Morning. I'd like you to start on an air-driven rotary actuator, the unit that swings clamping and handling tools through 90 degrees on transfer machines. The buyer runs its own lines at about a million swings a year per unit, and its own fitters do the repairs. They want wearing parts that any dealer stocks, and they want to change the seals that travel furthest on the bench with hand tools. Their present tools slam at the end of the swing.

It has to give 11.3 N m at 5 bar and 17.6 N m at 7 bar, and swing at up to 180 degrees a second. With 1 kg m² of tooling at that speed it must still land softly, and the landing must be adjustable from outside. Each end position needs a couple of degrees of trim and must repeat within 0.2 degrees. The output carries 40 kg radially at its face and 20 kg along the shaft. The shaft lies horizontal and the unit always stands the same way up, behind a guard, at -5 to 60 °C. It bolts to existing plates: four M8 on 95 x 59 mm around a 60 mm pilot hole. The tools take six M6 on a 30 mm circle and a 20 H7 recess, 30 mm out from the mounting face, with a 12 mm hose through the middle. Switched air at 3 to 7 bar comes from below on G1/8 fittings, and the 7 bar main runs alongside. Keep it within 165 wide, 135 deep and 285 high, and under 6.5 kg ready to run.

We'll make about 400 a year, as a mid-priced product. We're a milling and turning shop working from bar, tube and plate. We have no foundry and no gear-cutting machine, so please don't plan on either.

# The design

**What turns the shaft**

The torque is modest. The landing is the harder part: 1 kg m² at 180 degrees a second carries ½ × 1 × 3.14² = 4.9 J, and the air keeps pushing while I stop it.

A vane would be the smallest drive. A vane 60 mm long, reaching from 22 to 45 mm radius, gives 23 N m at 5 bar. But its seal has straight edges and corners, so it is a special part that no dealer stocks. A rack and pinion uses round seals and would fit upright, but we can't cut gears, and a worn pair would have to come from us. A roller chain over a sprocket also uses round pistons and seals. The chain is a stock item, and an 8 mm end mill can cut the tooth gaps.

A chain only pulls, so each piston has to be driven downwards. Air above the pistons won't do that, because both strands enter the same room around the sprocket and the air would press on both pistons alike. So I bring air in underneath and fill the room above with oil. The rising piston displaces oil, the oil drives the other piston down, and that one turns the shaft. The same oil lubricates chain and bearings and can brake the landing.

**Bore, teeth and chain**

I use No. 40 chain, 12.7 mm pitch. With 16 teeth a quarter turn is exactly four pitches, 50.8 mm of stroke, and the strands hang 32.5 mm from the axis.

- Twelve teeth would put the tooth roots at 20.4 mm radius, inside the 45 mm journals.
- Twenty would add about 16 mm of width and 29 mm of height, which uses up both limits.

A 32 mm bore gives 402 N × 32.5 mm = 13.1 N m at 5 bar, too close to 11.3 with four packings rubbing. A 40 mm bore gives 628 N × 32.5 mm = 20.4 N m, and 28.6 N m at 7 bar. The requirement is then 55 to 62 % of the ideal torque.

The chain has 19 links, an odd number, because a connecting link hangs at each end.

**The air over the oil**

Oil that fills the room completely would burst the seals when it warms. About 170 cm³ goes in, and an estimated 17 cm³ of air stays on top. A check valve on the upper right corner charges this pad from the 7 bar main. Its port also serves as the level hole. With 5 bar at the ports, the idle strand keeps (7 - 5) bar × 1,257 mm² = 250 N, so the chain stays taut.

The worst case is a pad charged at -5 °C and warmed to 60 °C. The air shrinks from about 19.6 to 12.7 cm³ as the oil grows: 8 × 333/268 × 19.6/12.7 = 15.3 bar absolute, or 14.3 gauge. Just 2 cm³ too much oil would take that past 15 bar, and a room filled to the top would burst. So a relief valve on the upper left corner starts to open at 15 bar and is fully open at 16.5.

I design the housing for 16.5 bar. The 11 mm wall over the 82 mm chain room then sees 1.65 × 82 / (2 × 11) = 6 MPa, where 6061 yields at about 240. Each of the eight flange screws holds 1.65 × 3,460 mm² / 8 = 0.7 kN.

**Landing**

External shock absorbers would be two more wearing parts outside the housing. Instead, each piston's 21.92 mm stem enters a floating bronze ring of 22 mm bore over the last 14.8 mm, which is 26 degrees. The trapped oil has to leave through a tapering groove in the stem and past a needle that is set from the side. A fixed bush would need stem and cover in line within 0.04 mm. The ring finds the stem by itself, and drops to let oil back when the piston returns.

The cushion absorbs 4.9 J plus 28.6 N m × 0.454 rad = 17.9 J. Over 879 mm² × 14.8 mm that averages 14 bar above the pad. I allow a 20 bar peak, so tubes and covers are designed for 16.5 + 20 = 36.5 bar. A tube of 40 mm bore and 2.5 mm wall then sees 3.65 × 40 / 5 = 29 MPa.

The chain's worst pull comes here too: 16.5 bar × 1,257 mm² + 20 bar × 879 mm² - 880 N of air = 2.95 kN, against a breaking load of about 14 kN. That is one pull; fatigue over a million landings a year isn't shown, and must be worked out from the maker's data.

**End positions**

Stopping the pistons would put chain wear into the end position. So two lugs on a disc at the shaft's front land on M8 bolts, 35.5 mm from the axis. There 0.2 degrees is 0.12 mm, and one turn of a bolt trims 2 degrees. Beyond the nominal stroke the pistons have more than 5 mm left at each end, and 2 degrees uses 1.1 mm. Full air at 7 bar presses a lug on its bolt with 28.6 / 0.0355 = 810 N. Four M6 screws, class 12.9 at 14 N m, hold the disc by friction: 4 × 11.7 kN × 0.12 × 15 mm = 84 N m.

**Shaft and bearings**

Sprocket and shaft are one piece of C45, with a 14 mm bore for the hose. The tool's screw circle makes the end 40 mm thick, so the journals are 45 mm and the bearings 6009. During a warm, heavy landing the strands pull 2.95 + 2.07 = 5.0 kN. The rear bearing takes half of that plus 392 N × 83/36 = 0.9 kN from the tool, 3.4 kN in all, against a static rating of about 14.6 kN.

**Making it**

At 400 a year every metal piece we make is cut from stock. The housing is milled from 6061 block, and both bearing seats are bored from the rear in one setting. Covers, end caps and flange are turned from 6061, pistons from 7075. The tubes are 6063 cylinder barrel cut to length.

Four tie rods stand outboard of the tubes. Each is 0.12 mm shorter than tube and cap collar together, so the base plate flexes and clamps the tubes. All three lengths are held to 0.02 mm, or the clamping force would scatter too far. I estimate 4.8 kN per tube at room temperature.

**Assembly, hoses and service**

The front packing goes in first, then the shaft with its front bearing. The chain is wound in from the left passage while the rear is open, its first link on a dimpled tooth. Rear bearing and flange follow, then covers, pistons, tubes, caps, rods and base, and last the stops, relief valve, oil and charge. There are no cables, unless the buyer adds reed switches for the magnets in the pistons. Two hoses go to the underside and a 6 mm tube to the check valve.

For piston seals, a fitter vents the pad, drains the oil and takes off base, rods, caps and tubes. Undoing an oil plug by one turn releases the air while more than eight turns still hold.

**Check against the brief**

- Torque: to be tested. Ideal 20.4 and 28.6 N m; friction decides the rest.
- 180 degrees a second and soft landing with 1 kg m²: to be tested, including the 20 bar peak.
- Landing adjustable from outside: met, by one needle per end.
- Trim of 2 degrees: met. Repeat within 0.2 degrees: to be tested.
- 40 kg radial, 20 kg axial: met, with 3.4 of 14.6 kN on the rear bearing and 196 N along it, where half the static rating, 7.3 kN, is allowed. The shaft can float 0.2 mm endwise.
- -5 to 60 °C: pressure to be tested. It is 14.3 bar on paper, and the relief valve starts to open at 15, which 2 cm³ too much oil is enough to reach. Tube clamping is to be tested, since I estimate only 1 kN left at -5 °C against 0.88 kN of air. At 60 °C it grows, and the base plate's stress has yet to be worked out.
- Mounting, tool face, ports: sizes met, with four M8 on 95 x 59 mm, a 60 mm pilot, six M6 on 30 mm, 30 mm out, and G1/8 below. The recess is drawn 20 mm, but its H7 isn't in the model yet and must be added. Hose: met, 14 mm bore.
- Size: met, about 148 x 118 x 256 mm. Mass: met, about 5.5 kg plus 0.15 kg of oil.
- Stock wearing parts: missed in part. Chain, bearings and seals are stock; the bronze rings, pistons, tubes, stop disc and sprocket shaft are ours. I see no cheap cure, so I have to ask the buyer: will spares of these five, kept on our shelf, do?
- Piston seals with hand tools: met. The front shaft packing needs a press, because the shaft must come out.
- A million swings a year: to be tested. Each piston seal travels 51 km.
- Price: not costed, so open until material and machining are priced at 400 a year.

Three weak spots stay open. The pad must be charged before the ports get air, or a piston rises before the shaft follows; the buyer must feed the check valve ahead of the ports' regulator and soft start. With the ports at 7 bar too, the idle strand loses its pull and the chain can go slack under braking; the pad then needs a booster, and its warm pressure a new sum. And there is no sight glass, so only the manual and the level hole stand against overfilling. An overfilled unit then spits oil from its relief valve, behind the guard, when it warms. A sight glass and a piped relief outlet must be added.

The release waits for these three points, the tests, sums and H7 still open above, and the buyer's answer about the spares.

design.py (build123d, millimetres) builds the pieces and their assembly, and ends with product, the parts list, where each made piece names the folder of its shop programs. Its other words: bodies: what moves as one, the first standing still; joins: how the copies of a body hold; joints: a tree, each at 0 in the pose drawn; holds_by: the pair that keeps a setting, or hand, or load; flexible: thin and springy; stops: copies that meet at the end of a range; loops: pins that close a linkage; order: each copy with the way it comes from, and how far; show: about six seconds of the product at work; stands: false if it is held, hung or bolted down; mounted: what a wall, door or bench holds; slack: loose by nature, but captive; in_place: wound, tied or threaded where it sits; carries: the load of its use; yearly: how many are made in a year; spec: the ratings, loads, sizes and flows of such a product; drives: what moves each axis; tools: tool points with their payload; tolerances: datums, sizes and fits that matter, by piece. Part 1 of 2:

FILE: design.py
"""Chain-type pneumatic rotary actuator with an oil cushion: 40 mm bore, 90 degrees.

Air under one piston lifts it; the oil above drives the other piston down, which pulls the
chain and turns the shaft until a lug of the stop disc lands on its bolt. Over the last 26 degrees
the rising stem runs in a floating ring, and the trapped oil must pass its groove and the needle.
The unit stands upright, with oil up to the check valve's port. The small pad of air over the oil
takes its growth when warm, and is kept above the ports' pressure, so that both strands stay taut.
"""
from math import atan2, cos, degrees, radians, sin, sqrt, tan

from build123d import *


# ---- Threads: major diameter, pitch, tap drill
M5, M6, M8 = (5, 0.8, 4.2), (6, 1, 5), (8, 1.25, 6.8)
M8_FINE, M10_FINE = (8, 0.75, 7.25), (10, 1, 9)
G_EIGHTH = (9.728, 0.907, 8.8)  # G1/8 to ISO 228
DRILL_PAST = 2  # pitches of drilled hole under a blind thread
DRILL_POINT, FLAT_POINT = 140, 180
REAM_STOCK, REAM_SHORT = 0.2, 0.6  # the drill under a reamer: so much thinner, so much deeper
CAP_HEAD = {5: (8.5, 4), 6: (10, 5), 8: (13, 6)}  # ISO 4762: head, key
SCREW_SEAT = {5: (5.5, 9.5, 5.2), 6: (6.6, 11, 6.3), 8: (9, 14, 8.2)}  # hole, counterbore, its depth
LEAD_IN, EDGE_BREAK = 0.5, 0.3
SEAL_RAMP, SEAL_RAMP_L = 0.6, 1.5  # lead-in that a seal passes
SLIP = 0.06  # comes off a spigot

# ---- O-rings of 2 mm cord
CORD = 2
GROOVE_W, GROOVE_DEPTH, FACE_GROOVE_DEPTH = 2.7, 1.6, 1.55

# ---- Chain No. 40 (ISO 606 08A) and sprocket
PITCH, ROLLER_D, PIN_D, BUSH_BORE = 12.7, 7.92, 3.96, 4
INNER_W, OUTER_W, LINK_T = 7.9, 11.2, 1.5  # between the inner and the outer plates
INNER_PLATE_H, OUTER_PLATE_H, PIN_L = 12, 10.4, 16.4
CLIP_T, CLIP_H = 0.8, 8
LINK_BEND = 100  # degrees that a free link turns each way from straight
TEETH, TOOTH_W, TIP_D = 16, 7.2, 70
SEAT_R, SEAT_ANGLE, FLANK_R, FLANK_ANGLE = 4.1, 128, 18, 22  # tooth gap to ISO 606
TOOTH_TAPER, TOOTH_TAPER_D = 1, 63
PITCH_R = PITCH / 2 / sin(radians(180 / TEETH))
SWING = 90
STROKE_LINKS = TEETH * SWING // 360
STROKE = STROKE_LINKS * PITCH
SHORT_STRAND = 4  # pins under the axis on the side whose piston is up

# ---- Cylinders
BORE, TUBE_D, TUBE_L = 40, 45, 118
CYL_X = 32.5
ROD_SQUARE = 22.5  # tie rods and cover screws, each way from a cylinder's axis
ROD_D = 12
TUBE_NIP, LENGTH_BAND = 0.12, 0.02  # a rod is so much shorter than tube and collar, each held to the band: the base flexes and clamps the tubes
STUD_L, STUD_THREAD_L, ROD_TAP = 25, 14, 18
ROD_KEY, ROD_KEY_DEPTH, ROD_KEY_DRILL = 7, 4, 7.1  # hexagon socket in the foot, to screw the rod in by

# ---- Base plate and end caps
BASE_W, BASE_D, BASE_T, BASE_R = 125, 58, 10, 3
CAP_COLLAR = 3
CAP_FOOT_D, CAP_NECK_D, CAP_NECK_W = 30, 28, 6.4
SPIGOT_L, SPIGOT_GROOVE = 10, 5.5  # into each end of a tube
PORT_TAP, AIR_WAY_D = 9, 5
CAP_DISH_D, CAP_DISH_DEPTH = 30, 2
SET_SCREW_L, BASE_SCREW_L = 12, 20

# ---- Rod covers
COVER_W, COVER_D, COVER_T, COVER_ROUND = 64, 62, 15, 80
NECK_D, NECK_L, NECK_GROOVE, NECK_BORE = 46, 9, 5, 36  # spigot into the housing
THROAT_D, RING_ROOM_D, RING_SEAT = 24, 32, 3  # the stem's way, the cushion ring's room and the height of its roof
NEEDLE_SEAT_D, NEEDLE_SEAT_X, NEEDLE_BORE, NEEDLE_BORE_END, NEEDLE_TAP = 2, 13.5, 5, 20.7, 9
NEEDLE_MOUTH = 0.4  # lead-in for the needle's O-ring
BYPASS_D, BYPASS_X = 2, 14.7
COVER_SCREW_L, WASHER_D, WASHER_T = 25, 9.9, 1.6

# ---- Floating cushion rings
CUSHION_D, RING_D, RING_H, RING_LIFT = 22, 30, 7, 1
RING_FACE_D, RING_STEP, RING_MOUTH_D, RING_MOUTH_L = 27, 1, 24, 1.8
NOTCH_W, NOTCH_DEPTH, NOTCH_ANGLES = 6, 1.5, (0, 90)
KEEPER_D, KEEPER_BORE, KEEPER_T, KEEPER_GAP = 33.7, 27.2, 1.14, 7  # retaining ring without ears, in the DIN 472 groove of a 32 mm bore

# ---- Cushion needles, measured from the tip
NEEDLE_TIP_X, NEEDLE_L = 12, 29.5
NEEDLE_TIP_D, NEEDLE_CONE_L, NEEDLE_NECK_D = 0.8, 3.5, 3
NEEDLE_LAND_AT, NEEDLE_GROOVE_AT, NEEDLE_GROOVE_W, NEEDLE_GROOVE_D = 3.9, 5.6, 1.4, 3.5
NEEDLE_WAIST_AT, NEEDLE_WAIST_D = 7.8, 3
NEEDLE_PIN_D, NEEDLE_PIN_L, NEEDLE_PIN_WALL, NEEDLE_PIN_Y, NEEDLE_PIN_HOLE = 2, 12, 0.4, 2.6, 13  # beside the waist
NEEDLE_THREAD_AT, NEEDLE_TAIL_AT, NEEDLE_TAIL_D = 12, 24.8, 6
NEEDLE_KEY, NEEDLE_KEY_DEPTH, NEEDLE_KEY_DRILL, CHIP_ROOM = 3, 3.5, 3.1, 1
NEEDLE_NUT_AF, NEEDLE_NUT_H = 12, 4  # a small hexagon, whose corners turn clear under the housing's foot

# ---- Housing, about the shaft's axis
HOUSING_W, FOOT_W, HOUSING_H, HOUSING_D = 114, 134, 104, 70
CORNER, FOOT_H, FOOT_BLEND = 20, 25, 12
PILOT_D, PILOT_H = 60, 3
MOUNT_W, MOUNT_H, MOUNT_MOUTH_D = 95, 59, 9
CHAIN_ROOM_D, PASSAGE_D, PASSAGE_L, PASSAGE_MOUTH = 82, 22.5, 40, 2
MOUNT_TAP, ROD_HOLE_TAP, COVER_HOLE_TAP, PLUG_SEAT_D = 16, 12, 10, 14.4
PLUG_X = 15
VALVE_ANGLE, VALVE_WELL_D, VALVE_WELL_DEPTH = 45, 19, 12
LABEL_L, LABEL_W, LABEL_Z, LABEL_DEPTH, LABEL_T, LABEL_GAP = 38, 16, 7, 0.8, 0.25, 0.5

# ---- Bearings 6009 and shaft packings
JOURNAL_D, BEARING_D, BEARING_W = 45, 75, 16
INNER_RING_D, OUTER_RING_BORE, BALL_D, BALLS = 54.8, 65.2, 8.7, 13
PACKING_D, PACKING_W, GLAND_L = 55, 6, 7
RING_RELIEF_D, RING_RELIEF, LIP_BORE = 67, 1, 45.5
RIB_BORE, RIB_T = 48, 1.5  # closes a packing's groove on the oil side

# ---- Bearing flange
FLANGE_D, FLANGE_T, FLANGE_PCD, FLANGE_SCREWS = 100, 8, 88, 8
FLANGE_SCREW_L, FLANGE_TAP, FLANGE_SCREW_RELIEF = 14, 12.5, 3.5
JACK_HOLES, JACK_ANGLE = 4, 22.5
FLANGE_RING, FLANGE_RING_SEAT_D, END_FLOAT = 76, 80.2, 0.2

# ---- Shaft
SHAFT_BORE, SHAFT_PCD = 14, 30
HUB_D, HUB_W, UNDERCUT_D, UNDERCUT_W, SHOULDER_R = 50, 20, 44.4, 2, 0.8
END_D, OUTPUT_L, OUTPUT_STEP = 40, 30, 5  # from the housing's rear face
REGISTER_D, REGISTER_DEPTH, OUTPUT_HOLES, SHAFT_TAP = 20, 15, 6, 14
SEAT_FIT, LAND_FIT = 0.01, -0.04  # k6 under the bearings, h9 under the packings
TIMING_R, TIMING_D = 28.5, 4  # dimple under the tooth that takes the chain's first inner link

# ---- Stop disc, stop plate and stop bolts
DISC_D, DISC_T, DISC_GAP = 60, 13, 1
LUG_W, LUG_REACH, LUG_ROOT_R = 12, 39.5, 1.6  # root radius
LUG_ANGLES, DISC_SCREW_ANGLES = (90, 180), (60, 120, 240, 300)
DISC_RECESS, DISC_SCREW_L, DISC_TAP, DISC_SCREW_RELIEF = 2, 25, 22, 10
DOWEL_D, DOWEL_L, DOWEL_ANGLES, DOWEL_TIGHT_L, DOWEL_FREE_L = 5, 12, (0, 180), 7, 6
DOWEL_TIGHT_D, DOWEL_FREE_D = 4.98, 5.05  # holes for an m6 pin: pressed into shaft and stop plate, a slip fit in disc and housing
PLATE_W, PLATE_T, PLATE_TOP, PLATE_BOTTOM, PLATE_CORNER, SADDLE_D = 112, 17, -10, -41, 12, 61
PLATE_SCREW_L, PLATE_DOWEL_X, PLATE_DOWEL_Z = 20, 25, -33
STOP_X, STOP_OUT, STOP_BOLT_L, STOP_TIP_D, STOP_TIP_L, STOP_TIP_R = 35.5, 11, 48, 5, 3, 1.5
KNURLS, KNURL_DEPTH = 30, 0.25  # on a stop bolt's head

# ---- Pistons, from the top of the head
PISTON_D, HEAD_L, STEM_L = 39.5, 27, 32
STEM_PLAY, NOSE_D, NOSE_L = 0.08, 19.8, 4  # the coat takes 0.025 of the play
THROTTLE_W, THROTTLE_L, THROTTLE_ANGLE = 3, 14, 8  # a groove down from the nose that runs out, so that the cushion sets in gradually
PISTON_GROOVE_D, PISTON_GROOVE_W, PISTON_GROOVE_AT = 32, 7, -7.5
WEAR_D, WEAR_BORE, WEAR_W, WEAR_GROOVE_W, WEAR_AT = 39.9, 37, 9.5, 9.7, -19
TONGUE_D, TONGUE_W, TONGUE_PIN, TONGUE_L = 14, 10.8, 6, 11.5
TONGUE_HOLE = 4.05  # for an ISO 606 08A pin; the coat takes 0.025 of the play
TAIL_D, TAIL_L = 20, 11
MAGNET_D, MAGNET_BORE, MAGNET_T, MAGNET_SEAT, HOLDER_L = 38, 28, 4, 4.2, 7
SNAP_GROOVE_D, SNAP_GROOVE_W, SNAP_T = 19, 1.3, 1.2  # DIN 471 for a 20 mm shaft

# ---- Oil plugs, check valve and relief valve
PLUG_AF, PLUG_HEAD = 19, 6
PLUG_L, PLUG_NECK_D, PLUG_NECK_L = 13, 8.6, 2.5
PLUG_BORE, PLUG_VENT_D = 4, 1.5
VALVE_AF, VALVE_H, VALVE_COLLAR_D, VALVE_TUBE, VALVE_THREAD_L = 13, 16, 12, 6, 7
POPPET_D, POPPET_LIFT, VALVE_WAY_D = 5, 0.5, 3
RELIEF_CAP_D, RELIEF_HEX_H, RELIEF_H = 10, 16, 26  # the hexagon stands out of its well, for a spanner

# ---- Places that follow from the sizes
ROD_L = CAP_COLLAR + TUBE_L - TUBE_NIP
COVER_Z = BASE_T + CAP_COLLAR + TUBE_L
AXIS_Z = COVER_Z + COVER_T + HOUSING_H / 2
FACE, TOP = HOUSING_D / 2, HOUSING_H / 2
PILOT_FACE = FACE + PILOT_H
BEARING_END = HUB_W / 2 + BEARING_W
GLAND_MOUTH = BEARING_END + RING_RELIEF
GLAND_START = GLAND_MOUTH + RIB_T
GLAND_FLOOR = GLAND_START + GLAND_L
RING_REST = RING_SEAT - RING_LIFT - RING_H
KEEPER_AT = RING_REST - KEEPER_T + SNAP_GROOVE_W / 2
THROTTLE_END = STEM_L - NOSE_L - THROTTLE_L
NEEDLE_PIN_X = NEEDLE_SEAT_X + NEEDLE_WAIST_AT + NEEDLE_PIN_D / 2  # stops the needle as its tip leaves the seat
FLANGE_SEAT = FACE - FLANGE_T
DISC_BACK = PILOT_FACE + DISC_GAP
SHAFT_FRONT, SHAFT_REAR = -DISC_BACK - DISC_RECESS, FACE + OUTPUT_L
CORNER_R = (HOUSING_W / 2 + TOP - CORNER) * cos(radians(VALVE_ANGLE))  # from the axis to a chamfered corner
ROD_SPOTS = [(x * (CYL_X + ROD_SQUARE), y * ROD_SQUARE) for x in (-1, 1) for y in (-1, 1)]
COVER_SCREW_SPOTS = [(x * (CYL_X - ROD_SQUARE), y * ROD_SQUARE) for x in (-1, 1) for y in (-1, 1)]
MOUNT_SPOTS = [(x * MOUNT_W / 2, z * MOUNT_H / 2) for z in (-1, 1) for x in (-1, 1)]
CYL_SPOTS = [(-CYL_X, 0), (CYL_X, 0)]
PLUG_SPOTS = [(-PLUG_X, 0), (PLUG_X, 0)]


def polar(r, angle):
    return r * cos(radians(angle)), r * sin(radians(angle))


def bolt_circle(d, count, start=0):
    return [polar(d / 2, start + 360 * k / count) for k in range(count)]


FLANGE_SPOTS = bolt_circle(FLANGE_PCD, FLANGE_SCREWS)
JACK_SPOTS = bolt_circle(FLANGE_PCD, JACK_HOLES, JACK_ANGLE)
OUTPUT_SPOTS = bolt_circle(SHAFT_PCD, OUTPUT_HOLES)
DISC_SCREW_SPOTS = [polar(SHAFT_PCD / 2, a) for a in DISC_SCREW_ANGLES]
DOWEL_SPOTS = [polar(SHAFT_PCD / 2, a) for a in DOWEL_ANGLES]
PLATE_DOWEL_SPOTS = [(-PLATE_DOWEL_X, PLATE_DOWEL_Z), (PLATE_DOWEL_X, PLATE_DOWEL_Z)]


# ---- The chain, counted from the right piston over the sprocket to the left one
LINKS = 2 * SHORT_STRAND + TEETH // 2 + STROKE_LINKS - 1
SEATED_LINKS = range(SHORT_STRAND + STROKE_LINKS, SHORT_STRAND + TEETH // 2 - 1)  # these never leave the teeth


def chain_pins(swing=0):
    """The pins about the shaft's axis: in the teeth over the upper half, and hanging plumb below it."""
    angles = [(k - SHORT_STRAND + 0.5) * 360 / TEETH - swing for k in range(LINKS + 1)]
    pins = [polar(PITCH_R, a) for a in angles if 0 <= a <= 180]

    def hanging(pin, x):
        return x, pin[1] - sqrt(PITCH ** 2 - (x - pin[0]) ** 2)

    for a in angles:
        if a < 0:
            pins.insert(0, hanging(pins[0], CYL_X))
        elif a > 180:
            pins.append(hanging(pins[-1], -CYL_X))
    return pins


def link_headings(swing=0):
    pins = chain_pins(swing)
    return [degrees(atan2(b[1] - a[1], b[0] - a[0])) % 360 for a, b in zip(pins, pins[1:])]


CHAIN_PINS = chain_pins()
TIMING_SPOT = polar(TIMING_R, (SHORT_STRAND - 2) * 360 / TEETH)
PISTON_SPOTS = [(x, AXIS_Z + z - TONGUE_PIN - STEM_L) for x, z in (CHAIN_PINS[-1], CHAIN_PINS[0])]


# ---- Half sections of the turned pieces, as (diameter, height) with the height rising
def groove(d, floor_d, middle, width):
    return [(d, middle - width / 2), (floor_d, middle - width / 2), (floor_d, middle + width / 2), (d, middle + width / 2)]


def ring_groove(bore, middle):
    return groove(bore - SLIP, bore - 2 * GROOVE_DEPTH, middle, GROOVE_W)


def low_edge(d, z, size=LEAD_IN):
    return [(d - 2 * size, z), (d, z + size)]


def high_edge(d, z, size=LEAD_IN):
    return [(d, z - size), (d - 2 * size, z)]


def low_mouth(d, z, size=LEAD_IN):
    return [(d + 2 * size, z), (d, z + size)]


def high_mouth(d, z, size=LEAD_IN):
    return [(d, z - size), (d + 2 * size, z)]


def shaft_side(step, end, stock=0):
    """From the sprocket's tip to one end; stock is left on the ground diameters."""
    seat, land = JOURNAL_D + (stock or SEAT_FIT), JOURNAL_D + (stock or LAND_FIT)
    return [(TIP_D, TOOTH_W / 2 - TOOTH_TAPER), (TOOTH_TAPER_D, TOOTH_W / 2), (HUB_D, TOOTH_W / 2), (HUB_D, HUB_W / 2),
            *groove(seat, UNDERCUT_D, (HUB_W + UNDERCUT_W) / 2, UNDERCUT_W), (seat, GLAND_MOUTH), (land, GLAND_MOUTH),
            (land, step - SEAL_RAMP_L * (1 + stock / 2 / SEAL_RAMP)), (JOURNAL_D - 2 * SEAL_RAMP, step), (END_D - SLIP, step), *high_edge(END_D - SLIP, end)]


SHAFT_INSIDE = [(SHAFT_BORE, SHAFT_FRONT), (SHAFT_BORE, SHAFT_REAR - REGISTER_DEPTH), (REGISTER_D, SHAFT_REAR - REGISTER_DEPTH),
                *high_mouth(REGISTER_D, SHAFT_REAR)]
GLAND = [(RING_RELIEF_D, GLAND_MOUTH), *low_mouth(RIB_BORE, GLAND_MOUTH), (RIB_BORE, GLAND_START), (PACKING_D, GLAND_START),
         (PACKING_D, GLAND_FLOOR), (LIP_BORE, GLAND_FLOOR), (LIP_BORE, PILOT_FACE)]
FLANGE_INSIDE = [(RING_RELIEF_D, BEARING_END + END_FLOAT), *GLAND]
FLANGE_OUTSIDE = [(BEARING_D - 0.2, BEARING_END + END_FLOAT), (BEARING_D - 0.2, FLANGE_SEAT), *low_edge(FLANGE_D - SLIP, FLANGE_SEAT),
                  *high_edge(FLANGE_D - SLIP, FACE, EDGE_BREAK), (PILOT_D, FACE), *high_edge(PILOT_D, PILOT_FACE)]
COVER_OUTSIDE = [*low_edge(BORE - SLIP, -SPIGOT_L), *ring_groove(BORE, -SPIGOT_GROOVE), (BORE - SLIP, 0), (COVER_ROUND, 0),
                 (COVER_ROUND, COVER_T), (NECK_D - SLIP, COVER_T), *ring_groove(NECK_D, COVER_T + NECK_GROOVE),
                 *high_edge(NECK_D - SLIP, COVER_T + NECK_L)]
COVER_INSIDE = [*low_mouth(RING_ROOM_D, -SPIGOT_L), *groove(RING_ROOM_D, KEEPER_D, KEEPER_AT, SNAP_GROOVE_W), (RING_ROOM_D, RING_SEAT),
                (THROAT_D, RING_SEAT), *high_mouth(THROAT_D, COVER_T), (NECK_BORE, COVER_T), *high_mouth(NECK_BORE, COVER_T + NECK_L)]
RING_OUTSIDE = [*low_edge(RING_D, 0, EDGE_BREAK), *high_edge(RING_D, RING_H - RING_STEP), (RING_FACE_D, RING_H - RING_STEP), (RING_FACE_D, RING_H)]
RING_INSIDE = [(RING_MOUTH_D, 0), (CUSHION_D, RING_MOUTH_L), *high_mouth(CUSHION_D, RING_H, EDGE_BREAK)]
CAP_OUTSIDE = [*low_edge(CAP_FOOT_D - 0.2, -BASE_T), *groove(CAP_FOOT_D - 0.2, CAP_NECK_D, -BASE_T / 2, CAP_NECK_W),
               (CAP_FOOT_D - 0.2, 0), (TUBE_D, 0), (TUBE_D, CAP_COLLAR), (BORE - SLIP, CAP_COLLAR),
               *ring_groove(BORE, CAP_COLLAR + SPIGOT_GROOVE), *high_edge(BORE - SLIP, CAP_COLLAR + SPIGOT_L)]
TUBE_INSIDE = [(BORE + 2 * SEAL_RAMP, 0), (BORE, SEAL_RAMP_L), (BORE, TUBE_L - SEAL_RAMP_L), (BORE + 2 * SEAL_RAMP, TUBE_L)]
SNAP_AT = -HEAD_L - HOLDER_L - SNAP_GROOVE_W / 2
STEM_D = CUSHION_D - STEM_PLAY
PISTON_OUTSIDE = [*low_edge(TAIL_D - SLIP, -HEAD_L - TAIL_L), *groove(TAIL_D - SLIP, SNAP_GROOVE_D, SNAP_AT, SNAP_GROOVE_W),
                  (TAIL_D - SLIP, -HEAD_L), *low_edge(PISTON_D, -HEAD_L), *groove(PISTON_D, WEAR_BORE, WEAR_AT, WEAR_GROOVE_W),
                  *groove(PISTON_D, PISTON_GROOVE_D, PISTON_GROOVE_AT, PISTON_GROOVE_W), *high_edge(PISTON_D, 0), (STEM_D, 0),
                  (STEM_D, STEM_L - NOSE_L), (NOSE_D, STEM_L), (TONGUE_D, STEM_L), *high_edge(TONGUE_D, STEM_L + TONGUE_L, 1.5)]
HOLDER_OUTSIDE = [*low_edge(MAGNET_D, 0), (MAGNET_D, HOLDER_L - MAGNET_SEAT), (MAGNET_BORE - 0.2, HOLDER_L - MAGNET_SEAT),
                  *high_edge(MAGNET_BORE - 0.2, HOLDER_L)]
HOLDER_INSIDE = [(TAIL_D, 0), *high_mouth(TAIL_D, HOLDER_L)]
ROD_OUTSIDE = [*low_edge(ROD_D, 0), *high_edge(ROD_D, ROD_L), (M6[0], ROD_L), *high_edge(M6[0], ROD_L + STUD_L, 0.7)]
NEEDLE_LAND_D = NEEDLE_BORE - 0.1
NEEDLE_OUTSIDE = [(NEEDLE_TIP_D, 0), (NEEDLE_NECK_D, NEEDLE_CONE_L), (NEEDLE_NECK_D, NEEDLE_LAND_AT),
                  *low_edge(NEEDLE_LAND_D, NEEDLE_LAND_AT, EDGE_BREAK), *groove(NEEDLE_LAND_D, NEEDLE_GROOVE_D, NEEDLE_GROOVE_AT, NEEDLE_GROOVE_W),
                  (NEEDLE_LAND_D, NEEDLE_WAIST_AT), (NEEDLE_WAIST_D, NEEDLE_WAIST_AT), (NEEDLE_WAIST_D, NEEDLE_THREAD_AT),
                  *low_edge(M8_FINE[0], NEEDLE_THREAD_AT), *high_edge(M8_FINE[0], NEEDLE_TAIL_AT),
                  (NEEDLE_TAIL_D, NEEDLE_TAIL_AT), *high_edge(NEEDLE_TAIL_D, NEEDLE_L)]
PLUG_SHANK = [*low_edge(M10_FINE[0], -PLUG_L, 0.7), (M10_FINE[0], -PLUG_NECK_L), (PLUG_NECK_D, -PLUG_NECK_L), (PLUG_NECK_D, 0)]


# ---- Sketches and hole shapes that several pieces use
def half_section(outside, inside=None):
    inside = inside or [(0, outside[0][1]), (0, outside[-1][1])]
    with BuildSketch(Plane.XZ) as section:
        Polygon(*[(d / 2, z) for d, z in outside + inside[::-1]], align=None)
    return section.sketch


def hexagon(across_flats, z=0):
    with BuildSketch(Plane.XY.offset(z)) as section:
        RegularPolygon(across_flats / 2, 6, major_radius=False)
    return section.sketch


def hex_crown(across_flats, z):
    """The 30 degree chamfer on the corners of a hexagon whose top is at z."""
    face_d, corner_d = across_flats - 0.5, across_flats * 1.2
    return [(corner_d, z - (corner_d - face_d) / 2 * tan(radians(30))), (face_d, z)]


def point_length(d, point=DRILL_POINT):
    return d / 2 / tan(radians(point / 2))


def drill_depth(thread, depth):
    return depth + DRILL_PAST * thread[1]


def reamer_drill(d):
    return round(d - REAM_STOCK, 1)


def drilled(d, depth, point=DRILL_POINT):
    """A blind hole with its drill point, down from z = 0."""
    with BuildPart() as hole:
        revolve(half_section([(0, -depth - point_length(d, point)), (d, -depth), (d, 0)], [(0, 0)]), Axis.Z)
    return hole.part


def tapped(thread, depth, point=DRILL_POINT):
    with BuildPart() as hole:
        add(drilled(thread[2], drill_depth(thread, depth), point))
        Cylinder(thread[0] / 2, depth, align=DOWN)
    return hole.part


def relieved(thread, depth, relief, point=DRILL_POINT):
    """A tapped hole that is drilled clear at its mouth, so that its screw stretches over that length too and keeps its preload."""
    with BuildPart() as hole:
        add(tapped(thread, depth, point))
        add(drilled(SCREW_SEAT[thread[0]][0], relief))
    return hole.part


def reamed(d, depth):
    with BuildPart() as hole:
        add(drilled(reamer_drill(d), depth + REAM_SHORT))
        Cylinder(d / 2, depth, align=DOWN)
    return hole.part


def recess(d, depth, lead_in, angle=90):
    """A flat-bottomed seat with a chamfered mouth."""
    with BuildPart() as hole:
        revolve(half_section([(d, -depth), (d, -lead_in / tan(radians(angle / 2))), (d + 2 * lead_in, 0)]), Axis.Z)
    return hole.part


def screw_seats(size):
    hole, well, depth = SCREW_SEAT[size]
    CounterBoreHole(hole / 2, well / 2, depth)


UP = (Align.CENTER, Align.CENTER, Align.MIN)
DOWN = (Align.CENTER, Align.CENTER, Align.MAX)
CUT = Mode.SUBTRACT

# ---- Made pieces
FOOT_ROOT = FOOT_H - TOP + (FOOT_W - HOUSING_W) / 2
HOUSING_FLANK = [(FOOT_W / 2, -TOP), (FOOT_W / 2, FOOT_H - TOP), (HOUSING_W / 2, FOOT_ROOT),
                 (HOUSING_W / 2, TOP - CORNER), (HOUSING_W / 2 - CORNER, TOP)]
NECK_SEAT_DEPTH = NECK_L + 0.5


def housing_outline():
    with BuildSketch() as outline:
        Polygon(*HOUSING_FLANK, *[(-x, z) for x, z in HOUSING_FLANK[::-1]], align=None)
        fillet(outline.vertices().filter_by_position(Axis.Y, FOOT_ROOT - 1, FOOT_ROOT + 1), FOOT_BLEND)
    return outline.sketch


def make_housing():
    front, rear = Plane.XZ.offset(FACE), Plane((0, FACE, 0), (1, 0, 0), (0, 1, 0))
    underside = Plane((0, 0, -TOP), (1, 0, 0), (0, 0, -1))
    ring_floor = FLANGE_SEAT - FACE_GROOVE_DEPTH
    main_bore = [*[(d, -z) for d, z in GLAND[::-1]], (RING_RELIEF_D, -BEARING_END), (BEARING_D, -BEARING_END),
                 *groove(BEARING_D, CHAIN_ROOM_D, 0, HUB_W), *high_mouth(BEARING_D, ring_floor, EDGE_BREAK), (FLANGE_RING_SEAT_D, ring_floor),
                 (FLANGE_RING_SEAT_D, FLANGE_SEAT), (FLANGE_D, FLANGE_SEAT), *high_mouth(FLANGE_D, FACE)]
    with BuildPart() as housing:
        extrude(Plane.XZ * housing_outline(), FACE, both=True)
        with Locations(front):
            Cylinder(PILOT_D / 2, PILOT_H, align=UP)
        # gland, bearing seats, chain room and flange recess
        revolve(Rot(-90, 0, 0) * half_section(main_bore), Axis.Y, mode=CUT)
        with Locations(front, rear), Locations(*MOUNT_SPOTS):
            add(tapped(M8, MOUNT_TAP), mode=CUT)
            Cone(0, MOUNT_MOUTH_D / 2, MOUNT_MOUTH_D / 2, align=DOWN, mode=CUT)
        with Locations(front), Locations(*PLATE_DOWEL_SPOTS):
            add(reamed(DOWEL_FREE_D, DOWEL_FREE_L), mode=CUT)
        with Locations(rear.offset(-FLANGE_T)), Locations(*FLANGE_SPOTS):  # flat floors leave a wall to the chain's passages
            add(relieved(M5, FLANGE_TAP, FLANGE_SCREW_RELIEF, FLAT_POINT), mode=CUT)
        # seats of the rod covers, and the chain's passages
        with Locations(underside):
            with Locations(*CYL_SPOTS):
                add(recess(NECK_D, NECK_SEAT_DEPTH, SEAL_RAMP, 60), mode=CUT)
                add(drilled(PASSAGE_D, PASSAGE_L), mode=CUT)
                with Locations((0, 0, -NECK_SEAT_DEPTH)):
                    Cone(PASSAGE_D / 2, PASSAGE_D / 2 + PASSAGE_MOUTH, PASSAGE_MOUTH, align=DOWN, mode=CUT)
            with Locations(*ROD_SPOTS):
                add(tapped(M6, ROD_HOLE_TAP), mode=CUT)
            with Locations(*COVER_SCREW_SPOTS):
                add(tapped(M6, COVER_HOLE_TAP), mode=CUT)
        # filling and bleeding holes
        with Locations(Plane.XY.offset(TOP)), Locations(*PLUG_SPOTS):
            CounterBoreHole(M10_FINE[0] / 2, PLUG_SEAT_D / 2, FACE_GROOVE_DEPTH, TOP - PITCH_R)
        # wells of the relief valve (left) and the check valve (right), tapped G1/8
        with Locations(*[Rot(0, angle, 0) * Pos(0, 0, CORNER_R) for angle in (-VALVE_ANGLE, VALVE_ANGLE)]):
            CounterBoreHole(G_EIGHTH[0] / 2, VALVE_WELL_D / 2, VALVE_WELL_DEPTH, CORNER_R - PITCH_R)
        with BuildSketch(Plane.YZ.offset(HOUSING_W / 2)), Locations((0, LABEL_Z)):
            SlotOverall(LABEL_L, LABEL_W, rotation=90)
        extrude(amount=-LABEL_DEPTH, mode=CUT)
    return housing.part


def make_bearing_flange():
    with BuildPart() as flange:
        revolve(half_section(FLANGE_OUTSIDE, FLANGE_INSIDE), Axis.Z)
        with Locations(Plane.XY.offset(FACE)):
            with Locations(*FLANGE_SPOTS):
                screw_seats(5)
            with Locations(*JACK_SPOTS):  # tapped, to jack the flange out
                Hole(M5[0] / 2)
    return flange.part


def tooth_flank():
    """Where a flank of the gap on +X leaves the roller seat, and where it ends beyond the tip."""
    seat_end = Vector(PITCH_R, 0) + Vector(polar(SEAT_R, 180 - SEAT_ANGLE / 2))
    flank_centre = Vector(PITCH_R, 0) + Vector(polar(SEAT_R + FLANK_R, 180 - SEAT_ANGLE / 2))
    return seat_end, flank_centre + Vector(polar(FLANK_R, FLANK_ANGLE - SEAT_ANGLE / 2))


def tooth_gap():
    seat_end, flank_end = tooth_flank()
    with BuildSketch() as gap:
        with BuildLine():
            ThreePointArc(seat_end, (PITCH_R - SEAT_R, 0), (seat_end.X, -seat_end.Y))
            mirror(RadiusArc(seat_end, flank_end, -FLANK_R), Plane.XZ)
            ThreePointArc(flank_end, (flank_end.length, 0), (flank_end.X, -flank_end.Y))
        make_face()
    return gap.sketch


def make_shaft():
    front = [(d, -z) for d, z in shaft_side(PILOT_FACE, -SHAFT_FRONT)[::-1]]
    rear = shaft_side(FACE + OUTPUT_STEP, SHAFT_REAR)
    roots = [(END_D, -PILOT_FACE), (HUB_D, -TOOTH_W / 2), (HUB_D, TOOTH_W / 2), (END_D, FACE + OUTPUT_STEP)]
    gap = tooth_gap()
    with BuildPart() as shaft:
        revolve(half_section(front + rear, SHAFT_INSIDE), Axis.Z)
        fillet([edge for edge in shaft.edges().filter_by(GeomType.CIRCLE) if (round(2 * edge.radius), round(edge.arc_center.Z, 1)) in roots], SHOULDER_R)
        with BuildSketch(), PolarLocations(0, TEETH, 180 / TEETH):
            add(gap)
        extrude(amount=TOOTH_W, both=True, mode=CUT)
        with Locations((*TIMING_SPOT, TOOTH_W / 2)):
            Cone(0, TIMING_D / 2, point_length(TIMING_D), align=DOWN, mode=CUT)
        with Locations(Plane.XY.offset(SHAFT_REAR)), Locations(*OUTPUT_SPOTS):  # output face: 6 x M6 on PCD 30
            add(tapped(M6, SHAFT_TAP), mode=CUT)
        with Locations(Plane((0, 0, SHAFT_FRONT), (1, 0, 0), (0, 0, -1))):
            with Locations(*DISC_SCREW_SPOTS):
                add(relieved(M6, DISC_TAP, DISC_SCREW_RELIEF), mode=CUT)
            with Locations(*DOWEL_SPOTS):
                add(reamed(DOWEL_TIGHT_D, DOWEL_TIGHT_L), mode=CUT)
    return shaft.part


def disc_outline(root_r=LUG_ROOT_R):
    with BuildSketch() as outline:
        Circle(DISC_D / 2)
        for angle in LUG_ANGLES:
            Rectangle(LUG_REACH, LUG_W, rotation=angle, align=(Align.MIN, Align.CENTER))
        fillet([v for v in outline.vertices() if Vector(v).length < LUG_REACH and v.X < LUG_W], root_r)
    return outline.sketch


def make_stop_disc():
    with BuildPart() as disc:
        extrude(disc_outline(), DISC_T)
        chamfer(disc.edges().group_by(Axis.Z)[-1], LEAD_IN)
        Hole(SHAFT_BORE / 2)
        with Locations(Plane.XY.offset(DISC_T)), Locations(*DISC_SCREW_SPOTS):
            screw_seats(6)
        # register and dowel holes in the back
        with Locations(Rot(180, 0, 0)):
            add(recess(END_D, DISC_RECESS, EDGE_BREAK), mode=CUT)
            with Locations(*[(x, y, -DISC_RECESS) for x, y in DOWEL_SPOTS]):
                add(reamed(DOWEL_FREE_D, DOWEL_FREE_L), mode=CUT)
    return disc.part


def plate_outline():
    with BuildSketch() as outline:
        with Locations((0, PLATE_TOP)):
            Rectangle(PLATE_W, PLATE_TOP - PLATE_BOTTOM, align=(Align.CENTER, Align.MAX))
        chamfer(outline.vertices().group_by(Axis.Y)[-1], PLATE_CORNER)
        Circle(SADDLE_D / 2, mode=CUT)
    return outline.sketch


def make_stop_plate():
    with BuildPart() as plate:
        extrude(plate_outline(), PLATE_T)
        chamfer(plate.edges().group_by(Axis.Z)[-1], LEAD_IN)
        with Locations(Plane.XY.offset(PLATE_T)), Locations(*MOUNT_SPOTS[:2]):
            screw_seats(8)
        with Locations(Plane.XZ.offset(-PLATE_BOTTOM)), Locations((-STOP_X, STOP_OUT), (STOP_X, STOP_OUT)):
            Hole(M8[0] / 2)
        with Locations(*PLATE_DOWEL_SPOTS), Locations(Rot(180, 0, 0)):
            add(reamed(DOWEL_TIGHT_D, DOWEL_TIGHT_L), mode=CUT)
    return plate.part


def make_rod_cover():
    with BuildPart() as cover:
        revolve(half_section(COVER_OUTSIDE, COVER_INSIDE), Axis.Z)
        Box(COVER_W, COVER_D, COVER_ROUND, mode=Mode.INTERSECT)
        with GridLocations(2 * ROD_SQUARE, 2 * ROD_SQUARE, 2, 2):
            Hole(SCREW_SEAT[6][0] / 2)
        # the trapped oil's way: up the bypass beside the cushion ring, and through the needle's seat into the throat
        with Locations(Plane.YZ.offset(COVER_W / 2)), Locations((0, COVER_T / 2)):
            add(tapped(M8_FINE, NEEDLE_TAP), mode=CUT)
            CounterBoreHole(NEEDLE_SEAT_D / 2, (NEEDLE_BORE - REAM_STOCK) / 2, COVER_W / 2 - NEEDLE_SEAT_X, COVER_W / 2)
            Hole(NEEDLE_BORE / 2, COVER_W / 2 - NEEDLE_SEAT_X - REAM_SHORT)
        with Locations(Plane.YZ.offset(NEEDLE_BORE_END)), Locations((0, COVER_T / 2)):
            Cone(NEEDLE_BORE / 2, NEEDLE_BORE / 2 + NEEDLE_MOUTH, NEEDLE_MOUTH / tan(radians(30)), align=UP, mode=CUT)
        with Locations(Pos(BYPASS_X, 0) * Rot(180, 0, 0)):
            add(drilled(BYPASS_D, COVER_T / 2), mode=CUT)
        # for the needle's stop pin: on the dry side of the O-rings, over the tube's end
        with Locations(Pos(NEEDLE_PIN_X, NEEDLE_PIN_Y) * Rot(180, 0, 0)):
            add(drilled(NEEDLE_PIN_D, NEEDLE_PIN_HOLE), mode=CUT)
    return cover.part


def make_cushion_ring():
    """It centres itself on the stem. Trapped oil lifts it onto its seat; returning oil drops it and passes round it, through the notches."""
    with BuildPart() as ring:
        revolve(half_section(RING_OUTSIDE, RING_INSIDE), Axis.Z)
        with BuildSketch():
            for angle in NOTCH_ANGLES:
                Rectangle(RING_ROOM_D, NOTCH_W, rotation=angle)
        extrude(amount=NOTCH_DEPTH, mode=CUT)
    return ring.part


def make_cushion_needle():
    with BuildPart() as needle:
        revolve(half_section(NEEDLE_OUTSIDE), Axis.Z)
        with Locations((0, 0, NEEDLE_L)):
            add(drilled(NEEDLE_KEY_DRILL, NEEDLE_KEY_DEPTH + CHIP_ROOM), mode=CUT)
        extrude(hexagon(NEEDLE_KEY, NEEDLE_L), -NEEDLE_KEY_DEPTH, mode=CUT)
    return needle.part


def make_piston():
    with BuildPart() as piston:
        revolve(half_section(PISTON_OUTSIDE), Axis.Z)
        with Locations((0, 0, STEM_L)), GridLocations(0, TONGUE_W + TONGUE_D, 1, 2):
            Box(TONGUE_D, TONGUE_D, TONGUE_L, align=UP, mode=CUT)
        with Locations(Plane.XZ), Locations((0, STEM_L + TONGUE_PIN)):
            Hole(TONGUE_HOLE / 2)
        with BuildSketch(Pos(0, STEM_D / 2, THROTTLE_END) * Rot(THROTTLE_ANGLE, 0, 0)), Locations((0, THROTTLE_W)):
            SlotOverall(2 * THROTTLE_W, THROTTLE_W, rotation=90)
        extrude(amount=THROTTLE_L + NOSE_L + THROTTLE_W, mode=CUT)
    return piston.part


def make_magnet_holder():
    with BuildPart() as holder:
        revolve(half_section(HOLDER_OUTSIDE, HOLDER_INSIDE), Axis.Z)
    return holder.part


def make_cylinder_tube():
    with BuildPart() as tube:
        revolve(half_section([(TUBE_D, 0), (TUBE_D, TUBE_L)], TUBE_INSIDE), Axis.Z)
    return tube.part


def make_end_cap():
    with BuildPart() as cap:
        revolve(half_section(CAP_OUTSIDE), Axis.Z)
        with Locations((0, 0, CAP_COLLAR + SPIGOT_L)):
            CounterBoreHole(AIR_WAY_D / 2, CAP_DISH_D / 2, CAP_DISH_DEPTH)
        with Locations(Pos(0, 0, -BASE_T) * Rot(180, 0, 0)):  # air port G1/8
            add(tapped(G_EIGHTH, PORT_TAP), mode=CUT)
    return cap.part


def make_tie_rod():
    with BuildPart() as rod:
        revolve(half_section(ROD_OUTSIDE), Axis.Z)
        with Locations(Rot(180, 0, 0)):
            add(tapped(M6, ROD_TAP), mode=CUT)
            add(drilled(ROD_KEY_DRILL, ROD_KEY_DEPTH + CHIP_ROOM), mode=CUT)
        extrude(hexagon(ROD_KEY), ROD_KEY_DEPTH, mode=CUT)
    return rod.part


def base_outline():
    with BuildSketch() as outline:
        RectangleRounded(BASE_W, BASE_D, BASE_R)
    return outline.sketch


def make_base_plate():
    with BuildPart() as base:
        extrude(base_outline(), BASE_T)
        with Locations(Plane.XY.offset(BASE_T)), Locations(*CYL_SPOTS):
            CounterSinkHole(CAP_FOOT_D / 2, CAP_FOOT_D / 2 + LEAD_IN, counter_sink_angle=90)
        with Locations(Rot(180, 0, 0)), Locations(*ROD_SPOTS):
            screw_seats(6)
        with Locations(Plane.XZ.offset(BASE_D / 2)), Locations((-CYL_X, BASE_T / 2), (CYL_X, BASE_T / 2)):
            Hole(M6[0] / 2, BASE_D / 2)
    return base.part


def make_oil_plug():
    """Undone by one turn, it lets the pad's air out under its head while nearly ten turns still hold."""
    crown = hex_crown(PLUG_AF, PLUG_HEAD)
    with BuildPart() as plug:
        extrude(hexagon(PLUG_AF, -PLUG_L), PLUG_L + PLUG_HEAD)
        revolve(half_section([*PLUG_SHANK, (crown[0][0], 0), *crown]), Axis.Z, mode=Mode.INTERSECT)
        with Locations(Pos(0, 0, -PLUG_L) * Rot(180, 0, 0)):
            add(drilled(PLUG_BORE, PLUG_L), mode=CUT)
        with Locations(Plane.XZ.offset(PLUG_NECK_D / 2)), Locations((0, -PLUG_NECK_L / 2)):
            Hole(PLUG_VENT_D / 2, PLUG_NECK_D / 2)
    return plug.part


def make_label():
    with BuildPart() as label:
        with BuildSketch():
            SlotOverall(LABEL_L - 2 * LABEL_GAP, LABEL_W - 2 * LABEL_GAP)
        extrude(amount=LABEL_T)
    return label.part


# ---- Bought parts
def make_cap_screw(d, length):
    head_d, key = CAP_HEAD[d]
    with BuildPart() as screw:
        revolve(half_section([*low_edge(d, -length, 0.6), (d, 0), (head_d, 0), *high_edge(head_d, d, d / 10)]), Axis.Z)
        extrude(hexagon(key, d), -0.55 * d, mode=CUT)
    return screw.part


def make_stop_bolt():
    with BuildPart() as bolt:
        Cylinder(STOP_TIP_D / 2, STOP_BOLT_L, align=DOWN)
        fillet(bolt.edges().sort_by(Axis.Z)[0], STOP_TIP_R)
        add(make_cap_screw(8, STOP_BOLT_L - STOP_TIP_L))
        with BuildSketch(), PolarLocations(CAP_HEAD[8][0] / 2, KNURLS):
            RegularPolygon(KNURL_DEPTH, 4)
        extrude(amount=M8[0], mode=CUT)
    return bolt.part


def make_set_screw():
    with BuildPart() as screw:
        revolve(half_section([*low_edge(6, -SET_SCREW_L, 0.6), (6, 0)]), Axis.Z)
        extrude(hexagon(3), -4.7, mode=CUT)
    return screw.part


def make_m8_nut(across_flats, height):
    crown = hex_crown(across_flats, height)
    with BuildPart() as nut:
        extrude(hexagon(across_flats), height)
        revolve(half_section([(d, height - z) for d, z in crown[::-1]] + crown), Axis.Z, mode=Mode.INTERSECT)
        Hole(M8[0] / 2)
    return nut.part


def make_plain_ring(d, bore, height):
    with BuildPart() as ring:
        Cylinder(d / 2, height, align=UP)
        Hole(bore / 2)
    return ring.part


def make_dowel():
    with BuildPart() as dowel:
        Cylinder(DOWEL_D / 2, DOWEL_L, align=UP)
        chamfer(dowel.edges().filter_by(GeomType.CIRCLE), LEAD_IN)
    return dowel.part


def make_spring_pin():
    """Drawn closed to the size of its hole; it is 0.3 larger when free."""
    with BuildPart() as pin:
        Cylinder(NEEDLE_PIN_D / 2, NEEDLE_PIN_L, align=UP)
        chamfer(pin.edges().filter_by(GeomType.CIRCLE), NEEDLE_PIN_WALL / 2)
        Hole(NEEDLE_PIN_D / 2 - NEEDLE_PIN_WALL)
        Box(NEEDLE_PIN_WALL / 2, NEEDLE_PIN_D, NEEDLE_PIN_L, align=(Align.CENTER, Align.MIN, Align.MIN), mode=CUT)
    return pin.part


def make_o_ring(bore, cord=CORD):
    with BuildPart() as ring:
        Torus((bore + cord) / 2, cord / 2)
    return ring.part


BALL_CIRCLE_R = (JOURNAL_D + BEARING_D) / 4


def make_bearing_inner():
    """Inner ring with the balls and their cage."""
    with BuildPart() as ring:
        revolve(half_section([(INNER_RING_D, 0), (INNER_RING_D, BEARING_W)], low_mouth(JOURNAL_D, 0, 1) + high_mouth(JOURNAL_D, BEARING_W, 1)), Axis.Z)
        with Locations((0, 0, BEARING_W / 2)), PolarLocations(BALL_CIRCLE_R, BALLS):
            Sphere(BALL_D / 2)
        with BuildSketch(Plane.XY.offset(BEARING_W / 2)):
            Circle(BALL_CIRCLE_R + 1.5)
            Circle(BALL_CIRCLE_R - 1.5, mode=CUT)
        extrude(amount=0.8, both=True)
    return ring.part


def make_bearing_outer():
    with BuildPart() as ring:
        revolve(half_section(low_edge(BEARING_D, 0, 1) + high_edge(BEARING_D, BEARING_W, 1), [(OUTER_RING_BORE, 0), (OUTER_RING_BORE, BEARING_W)]), Axis.Z)
        with Locations((0, 0, BEARING_W / 2)):
            Torus(BALL_CIRCLE_R, BALL_D / 2 + 0.03, mode=CUT)
    return ring.part


def make_shaft_packing():
    """U-cup: its heel on z = 0, its lips drawn free, open toward the oil."""
    mean_d = (JOURNAL_D + PACKING_D) / 2
    lip = [(4.8, 0), (4.8, 2), (5.7, PACKING_W - 0.6), (5, PACKING_W), (2.4, PACKING_W), (1, PACKING_W / 2)]
    with BuildPart() as packing:
        revolve(half_section([(mean_d + w, z) for w, z in lip], [(mean_d - w, z) for w, z in lip]), Axis.Z)
    return packing.part


def make_piston_packing():
    """Double-acting and waisted, with two beads that are drawn free."""
    beads = [(PISTON_GROOVE_D + 0.5, -3), (PISTON_GROOVE_D + 2, -2.3), (BORE - 2.5, -2.3), (BORE - 1, -3), (BORE + 0.8, -2.4), (BORE + 0.8, -1.4), (BORE - 0.6, -0.4)]
    with BuildPart() as packing:
        revolve(half_section(beads + [(d, -z) for d, z in beads[::-1]], [(PISTON_GROOVE_D - 0.5, -3), (PISTON_GROOVE_D - 0.5, 3)]), Axis.Z)
    return packing.part


def make_wear_ring():
    with BuildPart() as ring:
        Cylinder(WEAR_D / 2, WEAR_W)
        Hole(WEAR_BORE / 2)
        with Locations((BORE / 2, 0)):
            Box(8, 1, 2 * WEAR_W, rotation=(30, 0, 0), mode=CUT)  # scarf joint
    return ring.part


def make_snap_ring():
    with BuildPart() as ring:
        with BuildSketch():
            with Locations((-0.5, 0)):
                Circle(SNAP_GROOVE_D / 2 + 2.1)
            ears = [polar(SNAP_GROOVE_D / 2 + 2, angle) for angle in (-15, 15)]
            with Locations(*ears):
                Circle(2.2)
                Circle(1, mode=CUT)
            Circle(SNAP_GROOVE_D / 2, mode=CUT)
            Rectangle(TAIL_D, 2, align=(Align.MIN, Align.CENTER), mode=CUT)
        extrude(amount=SNAP_T)
    return ring.part


def make_retaining_ring():
    with BuildPart() as ring:
        with BuildSketch():
            Circle(KEEPER_D / 2)
            Circle(KEEPER_BORE / 2, mode=CUT)
            Rectangle(KEEPER_D, KEEPER_GAP, align=(Align.MIN, Align.CENTER), mode=CUT)
        extrude(amount=KEEPER_T)
    return ring.part


def link_plate(height, z):
    """A waisted chain plate whose pins lie at X = 0 and X = PITCH."""
    with BuildSketch(Plane.XY.offset(z)) as plate:
        with Locations((PITCH / 2, 0)):
            SlotCenterToCenter(PITCH, height)
            with GridLocations(0, 0.75 * height + 2 * PITCH, 1, 2):
                Circle(PITCH, mode=CUT)
    return plate.sketch


def make_inner_link():
    with BuildPart() as link:
        extrude(link_plate(INNER_PLATE_H, INNER_W / 2), LINK_T)
        mirror(about=Plane.XY)
        with Locations((0, 0), (PITCH, 0)):
            Cylinder(ROLLER_D / 2, INNER_W)
            Hole(BUSH_BORE / 2)
    return link.part


def make_outer_link():
    with BuildPart() as link:
        extrude(link_plate(OUTER_PLATE_H, OUTER_W / 2), LINK_T)
        mirror(about=Plane.XY)
        with Locations((0, 0), (PITCH, 0)):
            Cylinder(PIN_D / 2, PIN_L)
    return link.part


def make_connecting_link():
    with BuildPart() as link:
        add(make_outer_link())
        with Locations((0, 0), (PITCH, 0)):
            Cylinder(PIN_D / 2, PIN_L / 2 + CLIP_T, align=UP)
        with BuildSketch(Plane.XY.offset(OUTER_W / 2 + LINK_T)):  # spring clip
            with Locations((PITCH / 2, 0)):
                SlotCenterToCenter(PITCH, CLIP_H)
            Rectangle(2 * PITCH, PIN_D / 2, align=(Align.MIN, Align.CENTER), mode=CUT)
        extrude(amount=CLIP_T)
    return link.part


def make_check_valve():
    body = [*low_edge(G_EIGHTH[0], -VALVE_THREAD_L), (G_EIGHTH[0], 0), (VALVE_AF - 0.5, 0), (VALVE_AF - 0.5, VALVE_H - 3),
            (VALVE_TUBE + 2, VALVE_H - 3), (VALVE_TUBE + 2, VALVE_H - 2), (VALVE_COLLAR_D, VALVE_H - 2), *high_edge(VALVE_COLLAR_D, VALVE_H)]
    room = POPPET_D + POPPET_LIFT
    way = [(VALVE_WAY_D, -VALVE_THREAD_L), *groove(VALVE_WAY_D, room, -room / 2, room), (VALVE_WAY_D, 2), (VALVE_TUBE, 2),
           *high_mouth(VALVE_TUBE, VALVE_H)]
    with BuildPart() as valve:
        revolve(half_section(body), Axis.Z)
        extrude(hexagon(VALVE_AF), VALVE_H - 5)
        revolve(half_section(way), Axis.Z, mode=CUT)
    return valve.part


def make_valve_poppet():
    """Supply air lifts it to charge the pad over the oil; the pad's pressure keeps it on its seat."""
    with BuildPart() as poppet:
        Cylinder(POPPET_D / 2, POPPET_D, align=DOWN)
    return poppet.part


def make_relief_valve():
    """Drawn shut and in one piece; it blows off through the cross hole in its cap."""
    body = [*low_edge(G_EIGHTH[0], -VALVE_THREAD_L), (G_EIGHTH[0], 0), (RELIEF_CAP_D, 0), *high_edge(RELIEF_CAP_D, RELIEF_H)]
    with BuildPart() as valve:
        revolve(half_section(body), Axis.Z)
        extrude(hexagon(VALVE_AF), RELIEF_HEX_H)
        with Locations(Pos(0, 0, -VALVE_THREAD_L) * Rot(180, 0, 0)):
            add(drilled(VALVE_WAY_D, VALVE_THREAD_L), mode=CUT)
        with Locations(Plane.XZ), Locations((0, (RELIEF_HEX_H + RELIEF_H) / 2)):
            Hole(VALVE_WAY_D / 2)
    return valve.part


if __name__ == "__main__":
    housing, flange, shaft, disc, plate = make_housing(), make_bearing_flange(), make_shaft(), make_stop_disc(), make_stop_plate()
    cover, needle, piston, holder = make_rod_cover(), make_cushion_needle(), make_piston(), make_magnet_holder()
    tube, cap, rod, base, plug = make_cylinder_tube(), make_end_cap(), make_tie_rod(), make_base_plate(), make_oil_plug()
    inner_ring, outer_ring, shaft_packing = make_bearing_inner(), make_bearing_outer(), make_shaft_packing()
    piston_packing, wear_ring, snap_ring = make_piston_packing(), make_wear_ring(), make_snap_ring()
    inner_link, outer_link, connecting_link = make_inner_link(), make_outer_link(), make_connecting_link()
    magnet, washer = make_plain_ring(MAGNET_D, MAGNET_BORE, MAGNET_T), make_plain_ring(WASHER_D, 6.1, WASHER_T)

    flange_screw, cover_screw = make_cap_screw(5, FLANGE_SCREW_L), make_cap_screw(6, COVER_SCREW_L)
    disc_screw, base_screw, plate_screw = make_cap_screw(6, DISC_SCREW_L), make_cap_screw(6, BASE_SCREW_L), make_cap_screw(8, PLATE_SCREW_L)
    stop_bolt, set_screw, dowel = make_stop_bolt(), make_set_screw(), make_dowel()
    stop_nut, needle_nut = make_m8_nut(13, 6.8), make_m8_nut(NEEDLE_NUT_AF, NEEDLE_NUT_H)
    tube_ring, neck_ring = make_o_ring(BORE - 2 * CORD), make_o_ring(NECK_D - 2 * CORD)
    plug_ring, needle_ring = make_o_ring(M10_FINE[0]), make_o_ring(NEEDLE_GROOVE_D, 1)
    cushion_ring, keeper, needle_pin = make_cushion_ring(), make_retaining_ring(), make_spring_pin()

    centre = Pos(0, 0, AXIS_Z)
    to_front, to_rear, flip = centre * Rot(90, 0, 0), centre * Rot(-90, 0, 0), Rot(180, 0, 0)
    covers = [Pos(-CYL_X, 0, COVER_Z) * Rot(0, 0, 180), Pos(CYL_X, 0, COVER_Z)]
    needles = [at * Pos(0, 0, COVER_T / 2) * Rot(0, 90, 0) for at in covers]
    caps = [Pos(x, y, BASE_T) for x, y in CYL_SPOTS]
    pistons = [Pos(x, 0, z) for x, z in PISTON_SPOTS]
    links = [to_front * Pos(*pin) * Rot(0, 0, heading) for pin, heading in zip(CHAIN_PINS, link_headings())]
    valve_seat = centre * Rot(0, VALVE_ANGLE, 0) * Pos(0, 0, CORNER_R - VALVE_WELL_DEPTH)
    relief_seat = centre * Rot(0, -VALVE_ANGLE, 0) * Pos(0, 0, CORNER_R - VALVE_WELL_DEPTH)
    stops = [centre * Pos(x, -FACE - STOP_OUT) for x in (-STOP_X, STOP_X)]

    assembly = Compound(children=[
        centre * housing,  # Housing-1
        to_rear * flange,  # Bearing flange-1
        to_rear * Pos(0, 0, FLANGE_SEAT - FACE_GROOVE_DEPTH / 2) * make_o_ring(FLANGE_RING),  # Flange O-ring-1
        *[to_rear * Pos(x, y, FACE - SCREW_SEAT[5][2]) * flange_screw for x, y in FLANGE_SPOTS],  # Flange screw
        to_rear * shaft,  # Sprocket shaft-1
        *[way * Pos(0, 0, HUB_W / 2) * inner_ring for way in (to_front, to_rear)],  # Bearing inner ring
        *[way * Pos(0, 0, HUB_W / 2) * outer_ring for way in (to_front, to_rear)],  # Bearing outer ring
        *[way * Pos(0, 0, GLAND_FLOOR) * flip * shaft_packing for way in (to_front, to_rear)],  # Shaft packing
        *[at * inner_link for at in links[1::2]],  # Chain inner link
        *[at * outer_link for at in links[2:-1:2]],  # Chain outer link
        *[at * connecting_link for at in (links[-1], links[0])],  # Connecting link
        to_front * Pos(0, 0, DISC_BACK) * disc,  # Stop disc-1
        *[to_front * Pos(x, y, -SHAFT_FRONT - DOWEL_TIGHT_L) * dowel for x, y in DOWEL_SPOTS],  # Dowel
        *[to_front * Pos(x, y, DISC_BACK + DISC_T - SCREW_SEAT[6][2]) * disc_screw for x, y in DISC_SCREW_SPOTS],  # Disc screw
        to_front * Pos(0, 0, FACE) * plate,  # Stop plate-1
        *[to_front * Pos(x, y, FACE + DOWEL_TIGHT_L - DOWEL_L) * dowel for x, y in PLATE_DOWEL_SPOTS],  # Dowel
        *[to_front * Pos(x, y, FACE + PLATE_T - SCREW_SEAT[8][2]) * plate_screw for x, y in MOUNT_SPOTS[:2]],  # Plate screw
        *[at * Pos(0, 0, -LUG_W / 2 - STOP_BOLT_L) * flip * stop_bolt for at in stops],  # Stop bolt
        *[at * Pos(0, 0, PLATE_BOTTOM) * flip * Rot(0, 0, 30) * stop_nut for at in stops],  # Stop nut
        *[at * cover for at in covers],  # Rod cover
        *[at * Pos(0, 0, RING_REST) * cushion_ring for at in covers],  # Cushion ring
        *[at * Pos(0, 0, RING_REST - KEEPER_T) * keeper for at in covers],  # Retaining ring
        *[at * Pos(0, 0, COVER_T + NECK_GROOVE) * neck_ring for at in covers],  # Cover O-ring
        *[at * Pos(0, 0, -SPIGOT_GROOVE) * tube_ring for at in covers],  # Tube O-ring
        *[Pos(x, y, COVER_Z - WASHER_T) * washer for x, y in COVER_SCREW_SPOTS],  # Cover washer
        *[Pos(x, y, COVER_Z - WASHER_T) * flip * cover_screw for x, y in COVER_SCREW_SPOTS],  # Cover screw
        *[at * Pos(0, 0, NEEDLE_TIP_X) * needle for at in needles],  # Cushion needle
        *[at * Pos(0, 0, NEEDLE_TIP_X + NEEDLE_GROOVE_AT) * needle_ring for at in needles],  # Needle O-ring
        *[at * Pos(0, 0, COVER_W / 2) * needle_nut for at in needles],  # Needle nut
        *[at * Pos(NEEDLE_PIN_X, NEEDLE_PIN_Y, NEEDLE_PIN_HOLE - NEEDLE_PIN_L) * needle_pin for at in covers],  # Needle stop pin
        *[at * piston for at in pistons],  # Piston
        *[at * Pos(0, 0, PISTON_GROOVE_AT) * piston_packing for at in pistons],  # Piston packing
        *[at * Pos(0, 0, WEAR_AT) * wear_ring for at in pistons],  # Wear ring
        *[at * Pos(0, 0, -HEAD_L - MAGNET_SEAT) * magnet for at in pistons],  # Ring magnet
        *[at * Pos(0, 0, -HEAD_L - HOLDER_L) * holder for at in pistons],  # Magnet holder
        *[at * Pos(0, 0, -HEAD_L - HOLDER_L - SNAP_T) * snap_ring for at in pistons],  # Snap ring
        *[at * Pos(0, 0, CAP_COLLAR) * tube for at in caps],  # Cylinder tube
        *[at * cap for at in caps],  # End cap
        *[at * Pos(0, 0, CAP_COLLAR + SPIGOT_GROOVE) * tube_ring for at in caps],  # Tube O-ring
        *[Pos(x, y, COVER_Z - ROD_L) * rod for x, y in ROD_SPOTS],  # Tie rod
        Location() * base,  # Base plate-1
        *[Pos(x, y, SCREW_SEAT[6][2]) * flip * base_screw for x, y in ROD_SPOTS],  # Base screw
        *[Pos(x, -CAP_NECK_D / 2 - SET_SCREW_L, BASE_T / 2) * Rot(90, 0, 0) * set_screw for x, _ in CYL_SPOTS],  # Set screw
        *[centre * Pos(x, y, TOP) * Rot(0, 0, 50) * plug for x, y in PLUG_SPOTS],  # Oil plug
        *[centre * Pos(x, y, TOP - FACE_GROOVE_DEPTH / 2) * plug_ring for x, y in PLUG_SPOTS],  # Plug O-ring
        valve_seat * make_check_valve(),  # Check valve-1
        valve_seat * make_valve_poppet(),  # Valve poppet-1
        relief_seat * make_relief_valve(),  # Relief valve-1
        centre * Pos(HOUSING_W / 2 - LABEL_DEPTH, 0, LABEL_Z) * Rot(0, 90, 0) * make_label(),  # Label-1
    ])


# ---- The product
ABOVE, BELOW, FRONT, REAR, LEFT, RIGHT = [0, 0, 1], [0, 0, -1], [0, -1, 0], [0, 1, 0], [-1, 0, 0], [1, 0, 0]
ALUMINIUM, DARK = "aluminium 6061-T6", "#3d3f39 anodised aluminium"


def copies(name, count):
    return [f"{name}-{k + 1}" for k in range(count)]


def put(what, way, travel):
    return {"put": [what] if isinstance(what, str) else what, "from": way, "travel": travel}


def nitrile(name):
    return {"bought": name, "material": "rubber NBR", "finish": "black rubber"}


def thread(size, male, start, end):
    return {"male": male, "d": size[0], "pitch": size[1], "from": start, "to": end}
